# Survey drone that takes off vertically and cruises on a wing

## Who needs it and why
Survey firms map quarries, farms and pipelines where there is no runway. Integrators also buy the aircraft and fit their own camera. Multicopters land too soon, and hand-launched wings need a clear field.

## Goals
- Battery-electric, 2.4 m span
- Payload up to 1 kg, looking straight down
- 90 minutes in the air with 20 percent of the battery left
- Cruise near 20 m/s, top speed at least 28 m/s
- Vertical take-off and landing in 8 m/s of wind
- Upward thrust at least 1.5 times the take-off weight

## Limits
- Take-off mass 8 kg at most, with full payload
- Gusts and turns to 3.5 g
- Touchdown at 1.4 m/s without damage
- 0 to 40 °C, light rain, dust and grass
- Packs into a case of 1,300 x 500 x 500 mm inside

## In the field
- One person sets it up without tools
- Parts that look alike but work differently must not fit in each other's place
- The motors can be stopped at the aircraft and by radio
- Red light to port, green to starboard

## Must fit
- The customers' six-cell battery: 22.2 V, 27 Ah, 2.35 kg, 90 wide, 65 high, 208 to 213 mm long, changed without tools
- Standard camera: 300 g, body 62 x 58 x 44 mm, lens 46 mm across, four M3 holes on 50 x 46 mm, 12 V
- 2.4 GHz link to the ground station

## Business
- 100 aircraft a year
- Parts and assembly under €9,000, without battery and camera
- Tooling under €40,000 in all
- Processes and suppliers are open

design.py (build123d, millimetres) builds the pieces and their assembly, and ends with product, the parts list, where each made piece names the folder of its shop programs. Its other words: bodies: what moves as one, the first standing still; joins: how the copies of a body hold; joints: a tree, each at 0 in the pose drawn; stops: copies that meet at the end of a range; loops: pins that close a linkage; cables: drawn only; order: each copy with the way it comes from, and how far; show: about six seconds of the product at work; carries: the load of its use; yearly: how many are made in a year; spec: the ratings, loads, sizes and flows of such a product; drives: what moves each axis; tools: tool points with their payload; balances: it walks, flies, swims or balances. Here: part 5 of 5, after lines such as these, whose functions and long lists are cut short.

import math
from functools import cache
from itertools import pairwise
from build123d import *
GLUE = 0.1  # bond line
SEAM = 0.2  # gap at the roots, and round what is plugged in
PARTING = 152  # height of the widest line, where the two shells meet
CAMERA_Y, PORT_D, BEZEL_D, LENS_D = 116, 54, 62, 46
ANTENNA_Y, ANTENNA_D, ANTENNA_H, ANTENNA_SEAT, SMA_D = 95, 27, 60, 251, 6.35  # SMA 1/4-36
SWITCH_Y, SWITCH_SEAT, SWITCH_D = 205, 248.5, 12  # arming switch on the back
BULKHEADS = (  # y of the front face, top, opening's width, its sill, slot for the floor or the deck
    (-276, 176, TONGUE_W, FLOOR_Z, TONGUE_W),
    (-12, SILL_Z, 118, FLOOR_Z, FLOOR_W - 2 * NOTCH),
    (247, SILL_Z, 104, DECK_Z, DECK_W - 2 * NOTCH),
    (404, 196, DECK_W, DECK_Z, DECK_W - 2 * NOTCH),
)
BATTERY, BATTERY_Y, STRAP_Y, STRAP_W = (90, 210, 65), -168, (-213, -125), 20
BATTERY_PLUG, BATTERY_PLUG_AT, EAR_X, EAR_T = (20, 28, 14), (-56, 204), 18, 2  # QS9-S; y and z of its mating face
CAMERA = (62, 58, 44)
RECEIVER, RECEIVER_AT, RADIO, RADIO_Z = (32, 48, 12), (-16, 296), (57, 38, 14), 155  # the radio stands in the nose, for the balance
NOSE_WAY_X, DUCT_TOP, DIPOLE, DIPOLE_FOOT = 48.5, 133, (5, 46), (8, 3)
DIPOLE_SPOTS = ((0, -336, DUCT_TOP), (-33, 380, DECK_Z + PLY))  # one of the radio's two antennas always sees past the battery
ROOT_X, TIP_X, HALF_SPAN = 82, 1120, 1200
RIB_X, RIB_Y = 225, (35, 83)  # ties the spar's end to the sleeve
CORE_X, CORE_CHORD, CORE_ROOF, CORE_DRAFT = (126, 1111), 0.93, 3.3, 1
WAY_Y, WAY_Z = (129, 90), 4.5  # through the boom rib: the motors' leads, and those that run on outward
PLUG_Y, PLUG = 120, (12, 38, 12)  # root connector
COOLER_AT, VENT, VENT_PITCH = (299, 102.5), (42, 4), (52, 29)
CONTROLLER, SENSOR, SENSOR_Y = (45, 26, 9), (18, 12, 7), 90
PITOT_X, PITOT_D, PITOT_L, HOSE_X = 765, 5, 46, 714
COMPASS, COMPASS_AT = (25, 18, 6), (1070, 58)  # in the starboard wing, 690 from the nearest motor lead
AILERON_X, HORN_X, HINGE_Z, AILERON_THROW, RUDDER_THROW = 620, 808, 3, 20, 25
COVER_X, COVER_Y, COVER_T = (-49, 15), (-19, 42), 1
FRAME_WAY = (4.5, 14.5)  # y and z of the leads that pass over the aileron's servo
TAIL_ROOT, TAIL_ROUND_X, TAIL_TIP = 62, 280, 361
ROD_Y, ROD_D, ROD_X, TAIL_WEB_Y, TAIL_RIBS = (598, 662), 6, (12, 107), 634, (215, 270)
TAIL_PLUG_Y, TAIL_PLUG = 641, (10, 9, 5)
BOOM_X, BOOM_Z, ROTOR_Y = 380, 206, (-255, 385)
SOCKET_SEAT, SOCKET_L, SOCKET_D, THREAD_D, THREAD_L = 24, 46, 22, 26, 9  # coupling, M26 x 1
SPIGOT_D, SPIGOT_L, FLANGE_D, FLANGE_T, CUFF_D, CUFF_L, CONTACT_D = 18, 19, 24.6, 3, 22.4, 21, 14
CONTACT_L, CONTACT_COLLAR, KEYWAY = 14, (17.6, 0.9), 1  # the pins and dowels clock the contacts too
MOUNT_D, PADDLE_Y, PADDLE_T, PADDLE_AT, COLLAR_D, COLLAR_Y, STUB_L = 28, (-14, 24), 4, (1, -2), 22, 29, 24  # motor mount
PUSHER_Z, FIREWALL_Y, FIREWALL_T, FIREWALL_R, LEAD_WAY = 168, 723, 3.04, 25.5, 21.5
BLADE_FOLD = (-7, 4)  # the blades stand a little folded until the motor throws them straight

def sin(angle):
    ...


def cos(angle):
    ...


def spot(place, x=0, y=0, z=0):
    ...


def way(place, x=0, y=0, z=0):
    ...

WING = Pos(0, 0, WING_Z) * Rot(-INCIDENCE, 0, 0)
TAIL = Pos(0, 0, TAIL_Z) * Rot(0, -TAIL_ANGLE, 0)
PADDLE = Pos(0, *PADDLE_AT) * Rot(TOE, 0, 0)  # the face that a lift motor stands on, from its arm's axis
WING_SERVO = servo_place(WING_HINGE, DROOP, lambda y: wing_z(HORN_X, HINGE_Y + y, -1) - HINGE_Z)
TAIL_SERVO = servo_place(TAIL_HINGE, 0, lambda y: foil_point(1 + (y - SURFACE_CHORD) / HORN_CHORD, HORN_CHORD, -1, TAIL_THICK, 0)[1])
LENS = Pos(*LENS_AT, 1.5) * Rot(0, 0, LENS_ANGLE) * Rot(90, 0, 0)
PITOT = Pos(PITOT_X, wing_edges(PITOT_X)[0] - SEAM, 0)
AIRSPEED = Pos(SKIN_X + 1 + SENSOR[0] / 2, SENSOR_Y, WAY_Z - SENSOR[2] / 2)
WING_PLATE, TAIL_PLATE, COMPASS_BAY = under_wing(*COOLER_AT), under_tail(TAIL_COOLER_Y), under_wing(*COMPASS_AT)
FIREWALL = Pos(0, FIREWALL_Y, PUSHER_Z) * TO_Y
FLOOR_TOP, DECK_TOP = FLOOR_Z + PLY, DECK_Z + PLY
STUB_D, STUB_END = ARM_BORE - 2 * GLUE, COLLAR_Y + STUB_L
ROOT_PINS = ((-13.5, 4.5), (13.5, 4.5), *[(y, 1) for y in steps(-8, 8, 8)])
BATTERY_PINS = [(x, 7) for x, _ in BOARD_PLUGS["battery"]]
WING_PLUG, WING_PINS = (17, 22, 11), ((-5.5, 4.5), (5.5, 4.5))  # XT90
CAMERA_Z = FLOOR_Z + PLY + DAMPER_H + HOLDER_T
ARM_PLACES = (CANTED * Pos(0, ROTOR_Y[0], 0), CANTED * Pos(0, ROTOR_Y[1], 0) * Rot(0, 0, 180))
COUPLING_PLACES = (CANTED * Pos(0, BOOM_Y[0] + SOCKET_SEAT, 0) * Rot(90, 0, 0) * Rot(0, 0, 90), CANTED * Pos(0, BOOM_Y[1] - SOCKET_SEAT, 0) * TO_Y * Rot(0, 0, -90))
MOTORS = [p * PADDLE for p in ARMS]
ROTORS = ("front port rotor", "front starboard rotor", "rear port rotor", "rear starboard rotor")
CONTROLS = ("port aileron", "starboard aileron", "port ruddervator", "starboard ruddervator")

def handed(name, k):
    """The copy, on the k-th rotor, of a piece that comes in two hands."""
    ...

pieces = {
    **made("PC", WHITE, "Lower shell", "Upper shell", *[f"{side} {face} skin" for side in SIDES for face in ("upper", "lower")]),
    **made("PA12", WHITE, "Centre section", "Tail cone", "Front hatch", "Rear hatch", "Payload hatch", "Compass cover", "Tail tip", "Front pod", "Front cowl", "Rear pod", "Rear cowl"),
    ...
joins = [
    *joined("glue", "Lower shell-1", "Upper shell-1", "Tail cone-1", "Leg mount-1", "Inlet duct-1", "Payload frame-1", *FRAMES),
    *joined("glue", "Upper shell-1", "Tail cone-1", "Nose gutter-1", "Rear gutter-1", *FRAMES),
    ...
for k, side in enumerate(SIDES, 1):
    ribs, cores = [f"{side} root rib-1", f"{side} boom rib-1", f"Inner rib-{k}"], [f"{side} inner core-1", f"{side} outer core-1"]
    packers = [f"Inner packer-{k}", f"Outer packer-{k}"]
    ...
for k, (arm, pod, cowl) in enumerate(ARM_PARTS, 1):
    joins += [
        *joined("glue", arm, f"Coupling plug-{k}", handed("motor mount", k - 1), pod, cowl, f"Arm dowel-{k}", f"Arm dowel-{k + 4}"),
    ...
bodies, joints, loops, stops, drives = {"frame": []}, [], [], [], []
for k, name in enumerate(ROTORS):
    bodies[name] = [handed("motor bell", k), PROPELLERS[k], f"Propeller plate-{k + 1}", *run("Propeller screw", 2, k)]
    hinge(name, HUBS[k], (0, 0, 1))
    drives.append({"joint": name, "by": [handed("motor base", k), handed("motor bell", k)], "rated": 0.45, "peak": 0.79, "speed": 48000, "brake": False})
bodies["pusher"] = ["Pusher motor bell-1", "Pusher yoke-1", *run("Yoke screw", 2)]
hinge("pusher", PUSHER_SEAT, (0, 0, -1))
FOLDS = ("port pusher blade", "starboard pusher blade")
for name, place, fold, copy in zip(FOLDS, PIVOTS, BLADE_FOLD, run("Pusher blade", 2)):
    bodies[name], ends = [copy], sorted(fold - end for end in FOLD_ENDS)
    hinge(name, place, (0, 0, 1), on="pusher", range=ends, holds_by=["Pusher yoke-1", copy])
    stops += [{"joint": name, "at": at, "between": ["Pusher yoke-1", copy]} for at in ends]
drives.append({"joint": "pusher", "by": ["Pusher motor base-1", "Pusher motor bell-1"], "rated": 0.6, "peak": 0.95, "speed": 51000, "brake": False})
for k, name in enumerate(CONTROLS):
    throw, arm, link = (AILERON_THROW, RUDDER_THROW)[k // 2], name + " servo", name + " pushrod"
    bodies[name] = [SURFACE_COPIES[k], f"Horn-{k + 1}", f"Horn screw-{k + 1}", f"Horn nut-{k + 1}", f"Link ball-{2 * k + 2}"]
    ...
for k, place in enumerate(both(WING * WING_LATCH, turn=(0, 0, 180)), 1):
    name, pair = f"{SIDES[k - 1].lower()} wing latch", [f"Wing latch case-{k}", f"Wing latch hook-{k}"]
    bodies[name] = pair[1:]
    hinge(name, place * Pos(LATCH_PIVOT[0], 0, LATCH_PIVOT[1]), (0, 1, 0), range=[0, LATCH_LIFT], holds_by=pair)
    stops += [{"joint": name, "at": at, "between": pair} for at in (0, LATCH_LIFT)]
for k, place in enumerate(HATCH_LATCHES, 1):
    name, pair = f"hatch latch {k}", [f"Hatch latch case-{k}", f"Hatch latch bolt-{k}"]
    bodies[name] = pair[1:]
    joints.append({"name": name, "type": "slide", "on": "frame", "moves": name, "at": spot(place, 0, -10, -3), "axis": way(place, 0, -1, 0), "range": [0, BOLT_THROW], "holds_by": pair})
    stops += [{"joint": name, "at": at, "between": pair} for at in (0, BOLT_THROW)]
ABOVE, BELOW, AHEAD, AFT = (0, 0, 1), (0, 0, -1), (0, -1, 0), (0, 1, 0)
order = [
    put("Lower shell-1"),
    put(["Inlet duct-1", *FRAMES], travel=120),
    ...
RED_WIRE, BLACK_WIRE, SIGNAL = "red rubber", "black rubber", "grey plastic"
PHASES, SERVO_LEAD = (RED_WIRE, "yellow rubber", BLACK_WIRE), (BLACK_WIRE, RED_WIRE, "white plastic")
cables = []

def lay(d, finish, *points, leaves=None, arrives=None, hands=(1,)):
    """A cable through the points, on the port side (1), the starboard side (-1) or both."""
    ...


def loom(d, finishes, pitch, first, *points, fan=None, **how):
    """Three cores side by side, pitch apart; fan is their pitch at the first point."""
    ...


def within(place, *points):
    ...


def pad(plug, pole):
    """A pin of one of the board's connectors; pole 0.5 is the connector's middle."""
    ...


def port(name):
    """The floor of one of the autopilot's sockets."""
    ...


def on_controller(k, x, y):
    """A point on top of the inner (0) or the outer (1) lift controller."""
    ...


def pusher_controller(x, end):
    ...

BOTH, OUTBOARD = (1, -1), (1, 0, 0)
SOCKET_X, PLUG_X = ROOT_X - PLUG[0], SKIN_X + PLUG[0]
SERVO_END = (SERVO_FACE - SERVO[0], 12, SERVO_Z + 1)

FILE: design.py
for pole, finish in enumerate((RED_WIRE, BLACK_WIRE)):
    x, (y, z) = BATTERY_PINS[pole][0], BATTERY_PLUG_AT
    lay(6.5, finish, (x, BATTERY_Y, FLOOR_TOP + BATTERY[2]), (x, BATTERY_Y + 40, z + 10), (x, y - BATTERY_PLUG[0], z), leaves=(0, 1, 2), arrives=AFT)
    lay(6.5, finish, (x, y + BATTERY_PLUG[0], z), (x, y + BATTERY_PLUG[0] + 24, z - 22), pad("battery", pole), leaves=AFT, arrives=BELOW)
    start, pin_y = pad("port wing", pole) + (0, 0, 2 * WING_PLUG[0]), PLUG_Y + ROOT_PINS[1 - pole][0]
    lay(5.5, finish, start, start + (0, 24, 32 - 8 * pole), (29 + 6 * pole, pin_y - 26, 209 - 2 * pole), *within(WING, (48, pin_y - 3, WAY_Z - 4), (SOCKET_X, pin_y, WAY_Z)), leaves=ABOVE, arrives=OUTBOARD, hands=BOTH)
    start, x = pad("pusher", pole), 2.5 - 5 * pole
    lay(3.5, finish, start, start + (0, 10 + 3 * pole, 20), (40 + x, 50 - x, 156), (55 + x, 92, 146), (55 + x, 150, 138), (20 + x, 214, 134), (x, 250, 134), (x, 405, 134), (x, 460, 137), pusher_controller(x, -1), leaves=ABOVE, arrives=AFT)
    y = 107 - 4 * pole  # the inner controller drives the rear rotor, the outer one the front
    lay(3.4, finish, *within(WING, (PLUG_X, pin_y, WAY_Z - 2), (CORE_X[0] - 3, y, -1 - 2 * pole), (CORE_X[0], y, -1 - 2 * pole), (178, y, -1), (RIB_X, y, 1.5), (240, y, 0.5), (COOLER_AT[0] - (VENT_PITCH[0] + CONTROLLER[0]) / 2, y - 0.5, -1)), leaves=OUTBOARD, arrives=OUTBOARD, hands=BOTH)
    lay(3.4, finish, *within(WING, (PLUG_X, pin_y, WAY_Z + 2), (CORE_X[0] - 3, y, 8 + 2 * pole), (CORE_X[0], y, 8 + 2 * pole), (178, y, 9), (RIB_X, y, 9), (290, y, 9), on_controller(1, -16, y - COOLER_AT[1])), leaves=OUTBOARD, hands=BOTH)

# Motor leads, 14 AWG, and the pusher's Hall sensor
BOOM_ENDS = [spot(place, 0, 0, SOCKET_L - SPIGOT_L - GLUE - CONTACT_L) for place in COUPLING_PLACES]
loom(3.4, PHASES, (0, 0, 3.5), *within(WING, on_controller(1, -2, 11), (343, 118.5, 7.5), (360, 118, 4), (377, 112, 1), (BOOM_X + 0.5, 101, -12), (BOOM_X, 84, -18)), BOOM_ENDS[0], fan=(-4, 0, 0), leaves=(1, 0.3, 0.5), arrives=AHEAD, hands=BOTH)
loom(3.4, PHASES, (0, 0, 3.5), *within(WING, on_controller(0, 8, 11), (304, 122, 6), (340, 123, 4), (360, 123, 4), (377, 130, 0.6), (BOOM_X + 0.5, 140.5, -10.5), (BOOM_X, 154, -14.5)), BOOM_ENDS[1], fan=(-4, 0, 0), leaves=(1, 0.6, 0.6), arrives=AFT, hands=BOTH)
for arm, coupling in zip(ARM_PLACES, COUPLING_PLACES):
    contact = (arm.inverse() * coupling * Pos(0, 0, SOCKET_L - SPIGOT_L + CONTACT_L)).position.Y
    loom(3.4, PHASES, way(arm, 3.45), *within(arm, (0, contact, 0), (0, STUB_END, 0), (0, COLLAR_Y, -0.3), (0, 22, 1.7), spot(PADDLE, 0, 16, 6.5)), hands=BOTH)
TO_PUSHER = [pusher_controller(8, 1), (14, 635, 150), (14, 672, 151), *within(FIREWALL, (0, LEAD_WAY, -14), (0, LEAD_WAY, -2), (0, 20.5, FIREWALL_T), (0, 17, FIREWALL_T + 5))]
loom(3.4, PHASES, (3.5, 0, 0), *TO_PUSHER, leaves=AFT)
lay(1.8, SIGNAL, *[Vector(p) + (6.2, 0, 0) for p in TO_PUSHER], leaves=AFT)

# Wings: signal loom to the root, then controllers, servo, light, compass and airspeed sensor
lay(3.5, SIGNAL, port("port wing"), port("port wing") + (3, -10, 24), (20, 180, 203), (22, 140, 218), *within(WING, (44, PLUG_Y + 1, WAY_Z + 3), (SOCKET_X, PLUG_Y, WAY_Z)), leaves=ABOVE, arrives=OUTBOARD, hands=BOTH)
lay(1.8, SIGNAL, *within(WING, (PLUG_X, PLUG_Y + 2, WAY_Z), (170, 119, 4), (RIB_X, 118, 5), (246, 116, 6), on_controller(0, -14, 8)), hands=BOTH)
lay(1.8, SIGNAL, *within(WING, (PLUG_X, PLUG_Y + 5, WAY_Z), (170, 122, 4), (RIB_X, 121, 8), (285, 111, 10.5), on_controller(1, -16, 7)), hands=BOTH)


def out_the_wing(lane):
    """A lead's way from the root plug along the cores' grooves, lane behind the middle of the boom rib's way."""
    y = WAY_Y[1] + lane
    return within(WING, (PLUG_X, PLUG_Y - 4 + lane, WAY_Z), (PLUG_X + 2, PLUG_Y - 4 + lane, WAY_Z), *[(x, y, WAY_Z) for x in (CORE_X[0] - 3, CORE_X[0], RIB_X, 355, 405, 600)])


def through_servo_frame(y):
    return within(WING * WING_SERVO, *[(x, y, FRAME_WAY[1]) for x in (COVER_X[0] - 20, COVER_X[0], COVER_X[1], COVER_X[1] + 20)])


loom(1.2, SERVO_LEAD, (0, 1.2, 0), *out_the_wing(2.9), *within(WING * WING_SERVO, (COVER_X[0] - 20, SERVO_END[1] - 2, SERVO_END[2]), (COVER_X[0], *SERVO_END[1:]), SERVO_END), hands=BOTH)
lay(1.6, SIGNAL, *out_the_wing(-3.5), *through_servo_frame(FRAME_WAY[0] - 0.9), *within(WING, (883, 77.5, 1), (TIP_X - 16, 77.5, 3), (TIP_X - 10, 77.5, 3)), *within(WING * LENS, (0, 0, -16), (0, 0, -5)), hands=BOTH)
lay(1.8, SIGNAL, *out_the_wing(-0.5), *through_servo_frame(FRAME_WAY[0] + 0.9), *within(WING, (883, 80, 1), (985, 80, 1), (995, 80, 1), (1020, 74, 5), (1048, 80, 0)), *within(WING * COMPASS_BAY, (-7, 19, 4.5), (0, COMPASS[1] / 2, 4)), arrives=way(WING, 0, -1, 0), hands=(-1,))  # slack to lower the compass
lay(2, SIGNAL, *within(WING, spot(AIRSPEED, SENSOR[0] / 2, 3, SENSOR[2] / 2), (112, 104, 13), (104, 116, 11), (PLUG_X, PLUG_Y, WAY_Z + 3)), leaves=OUTBOARD, arrives=(-1, 0, 0))
HOSE_BENDS = [(x + 9 * cos(a), y + 9 * sin(a), z) for x, y, z, angles in ((HOSE_X - 9, 82, -1.5, (90, 45, 0)), (HOSE_X + 9, 52, -5, (180, 225, 270)), (PITOT_X - 9, 34, -5, (90, 45))) for a in angles]
lay(3, "clear", spot(WING * AIRSPEED, SENSOR[0] / 2, -0.5, SENSOR[2] / 2), *out_the_wing(-0.7)[3:],  # pitot hose: across the webs, and under the spar
    *within(WING, (HOSE_X - 14, 91, -1.5), *HOSE_BENDS, (PITOT_X, 33, -2.5), spot(PITOT, 0, 12, 0)), leaves=OUTBOARD, arrives=way(WING, 0, -1, 0))

# Tail
loom(1.2, SERVO_LEAD, (1, -1, 0), port("port tail"), port("port tail") + (-1, 12, 20), (11, 290, 183), (8, 400, 181), (7, 560, 183), (8, 600, 184), *within(TAIL, (32, TAIL_PLUG_Y - 7, 1), (TAIL_ROOT - SEAM - TAIL_PLUG[0], TAIL_PLUG_Y, 0)), fan=(1.2, 0, 0), leaves=ABOVE, arrives=way(TAIL, 1), hands=BOTH)
loom(1.2, SERVO_LEAD, (0, 1.2, 0), *within(TAIL, (TAIL_ROOT + TAIL_PLUG[0], TAIL_PLUG_Y, 0), (ROD_X[1] - 7, TAIL_PLUG_Y - 1, 0)), spot(TAIL * TAIL_SERVO, *SERVO_END), hands=BOTH)
lay(1.8, SIGNAL, port("pusher"), port("pusher") + (0, 14, 14), (0, 400, 173), (6, 470, 146), pusher_controller(8, -1), leaves=ABOVE, arrives=AFT)

# Fuselage: supplies, arming switch, camera (its leads hang in loops, so that it can be lowered), receiver and radio with their antennas
lay(3, SIGNAL, pad("autopilot", 0.5), pad("autopilot", 0.5) + (2, 3, 26), (-20, 86, 189), (-16, 150, 191), port("supply") + (0, -9, 20), port("supply"), leaves=ABOVE, arrives=BELOW)
lay(3, RED_WIRE, pad("servos", 0.5), pad("servos", 0.5) + (0, 3, 26), (0, 86, 189), (10, 150, 191), port("servo rail") + (0, -9, 20), port("servo rail"), leaves=ABOVE, arrives=BELOW)
lay(2.8, SIGNAL, pad("switch", 0.5), pad("switch", 0.5) + (0, 6, 20), (20, 86, 192), (10, 150, 198), (0, SWITCH_Y - 6, 214), (0, SWITCH_Y, SWITCH_SEAT - 12), leaves=ABOVE, arrives=ABOVE)
lay(2.6, RED_WIRE, pad("camera", 0.5), pad("camera", 0.5) + (6, -2, 32), (50, 72, 182), (63, 105, 176), (52, CAMERA_Y + 12, 168), (CAMERA[0] / 2, CAMERA_Y + 6, 168), leaves=ABOVE, arrives=(-1, 0, 0))
lay(2, SIGNAL, (-CAMERA[0] / 2, CAMERA_Y - 6, 172), (-50, CAMERA_Y - 8, 172), (-60, 135, 178), (-36, 168, 198), port("camera") + (-5, -5, 28), port("camera"), leaves=(-1, 0, 0), arrives=BELOW)
lay(2.5, BLACK_WIRE, (0, ANTENNA_Y, ANTENNA_SEAT - 10), (-4, ANTENNA_Y + 20, 216), (-9, 175, 211), (-27, 225, 190), (-29, 252, 162), (-26, RECEIVER_AT[1] - RECEIVER[1] / 2, DECK_TOP + 6), leaves=BELOW, arrives=AFT)
lay(2, SIGNAL, port("receiver"), port("receiver") + (-2, 14, 26), (RECEIVER_AT[0], RECEIVER_AT[1] - 12, DECK_TOP + RECEIVER[2]), leaves=ABOVE)


def to_radio(high):
    """Along the starboard side and through the nose bulkhead."""
    y = BULKHEADS[0][0]
    return [(x, at, PARTING + high) for x, at in ((-62, 140), (-53, -10), (-52, -200), (-NOSE_WAY_X, y + 12), (-NOSE_WAY_X + 0.5, y), (-RADIO[0] / 2 - 10, y - 10), (-RADIO[0] / 2, y - 11))]


lay(3, SIGNAL, port("radio"), port("radio") + (-12, 0, 16), (-52, 176, 164), *to_radio(2), leaves=ABOVE, arrives=OUTBOARD)
nose, rear = [Vector(at) + (0, side * DIPOLE_FOOT[0] / 2, DIPOLE_FOOT[1] / 2) for at, side in zip(DIPOLE_SPOTS, (1, -1))]
lay(1.8, BLACK_WIRE, rear, (-41, 325, 154), (-44, BULKHEADS[2][0], 160), *to_radio(-2), leaves=AHEAD, arrives=OUTBOARD)
lay(1.8, BLACK_WIRE, nose, (0, BULKHEADS[0][0] - RADIO[2], RADIO_Z - 8), leaves=AFT, arrives=AFT)

SPIN = {name: 1440 * sense for name, sense in zip(ROTORS, (1, -1, -1, 1))}

product = {
    "name": "Lift-plus-cruise VTOL survey drone, 2.4 m span",
    "yearly": 100,
    "pieces": pieces,
    "bodies": bodies,
    "joins": joins,
    "joints": joints,
    "loops": loops,
    "stops": stops,
    "drives": drives,
    "tools": [{"on": "Payload holder-1", "at": [0, CAMERA_Y, CAMERA_Z], "payload_kg": 1}],
    "balances": True,
    "cables": cables,
    "order": order,
    "show": [
        {"move": SPIN, "seconds": 1.5, "steady": True},
        {"move": {**{name: 2 * turn for name, turn in SPIN.items()}, "pusher": 1080, **dict(zip(FOLDS, BLADE_FOLD))}, "seconds": 1.5, "steady": True},
        {"move": {"pusher": 2160, **dict(zip(CONTROLS, (AILERON_THROW, -AILERON_THROW, RUDDER_THROW, RUDDER_THROW)))}, "seconds": 1, "steady": True},
        {"move": {"pusher": 3600, **dict(zip(CONTROLS, (-AILERON_THROW, AILERON_THROW, -RUDDER_THROW, -RUDDER_THROW)))}, "seconds": 1.4, "steady": True},
        {"move": {"pusher": 4320, **dict.fromkeys(CONTROLS, 0)}, "seconds": 0.7, "steady": True},
    ],
    "carries": [{"on": ["Payload holder-1"], "newtons": 10}],
    "spec": {
        "size": [2 * HALF_SPAN, 1150, None],
        "grams": 4650 + 2350 + 300,
        "volts": 22.2,
        "loads": [
            *[{"on": handed("motor mount", k), "newtons": 33, "way": way(MOTORS[k], 0, 0, 1), "at": spot(MOTORS[k], 0, 8, 0)} for k in (0, 2)],  # full lift
            {"on": "Firewall-1", "newtons": 33, "way": AHEAD},  # full thrust
        ],
    },
}
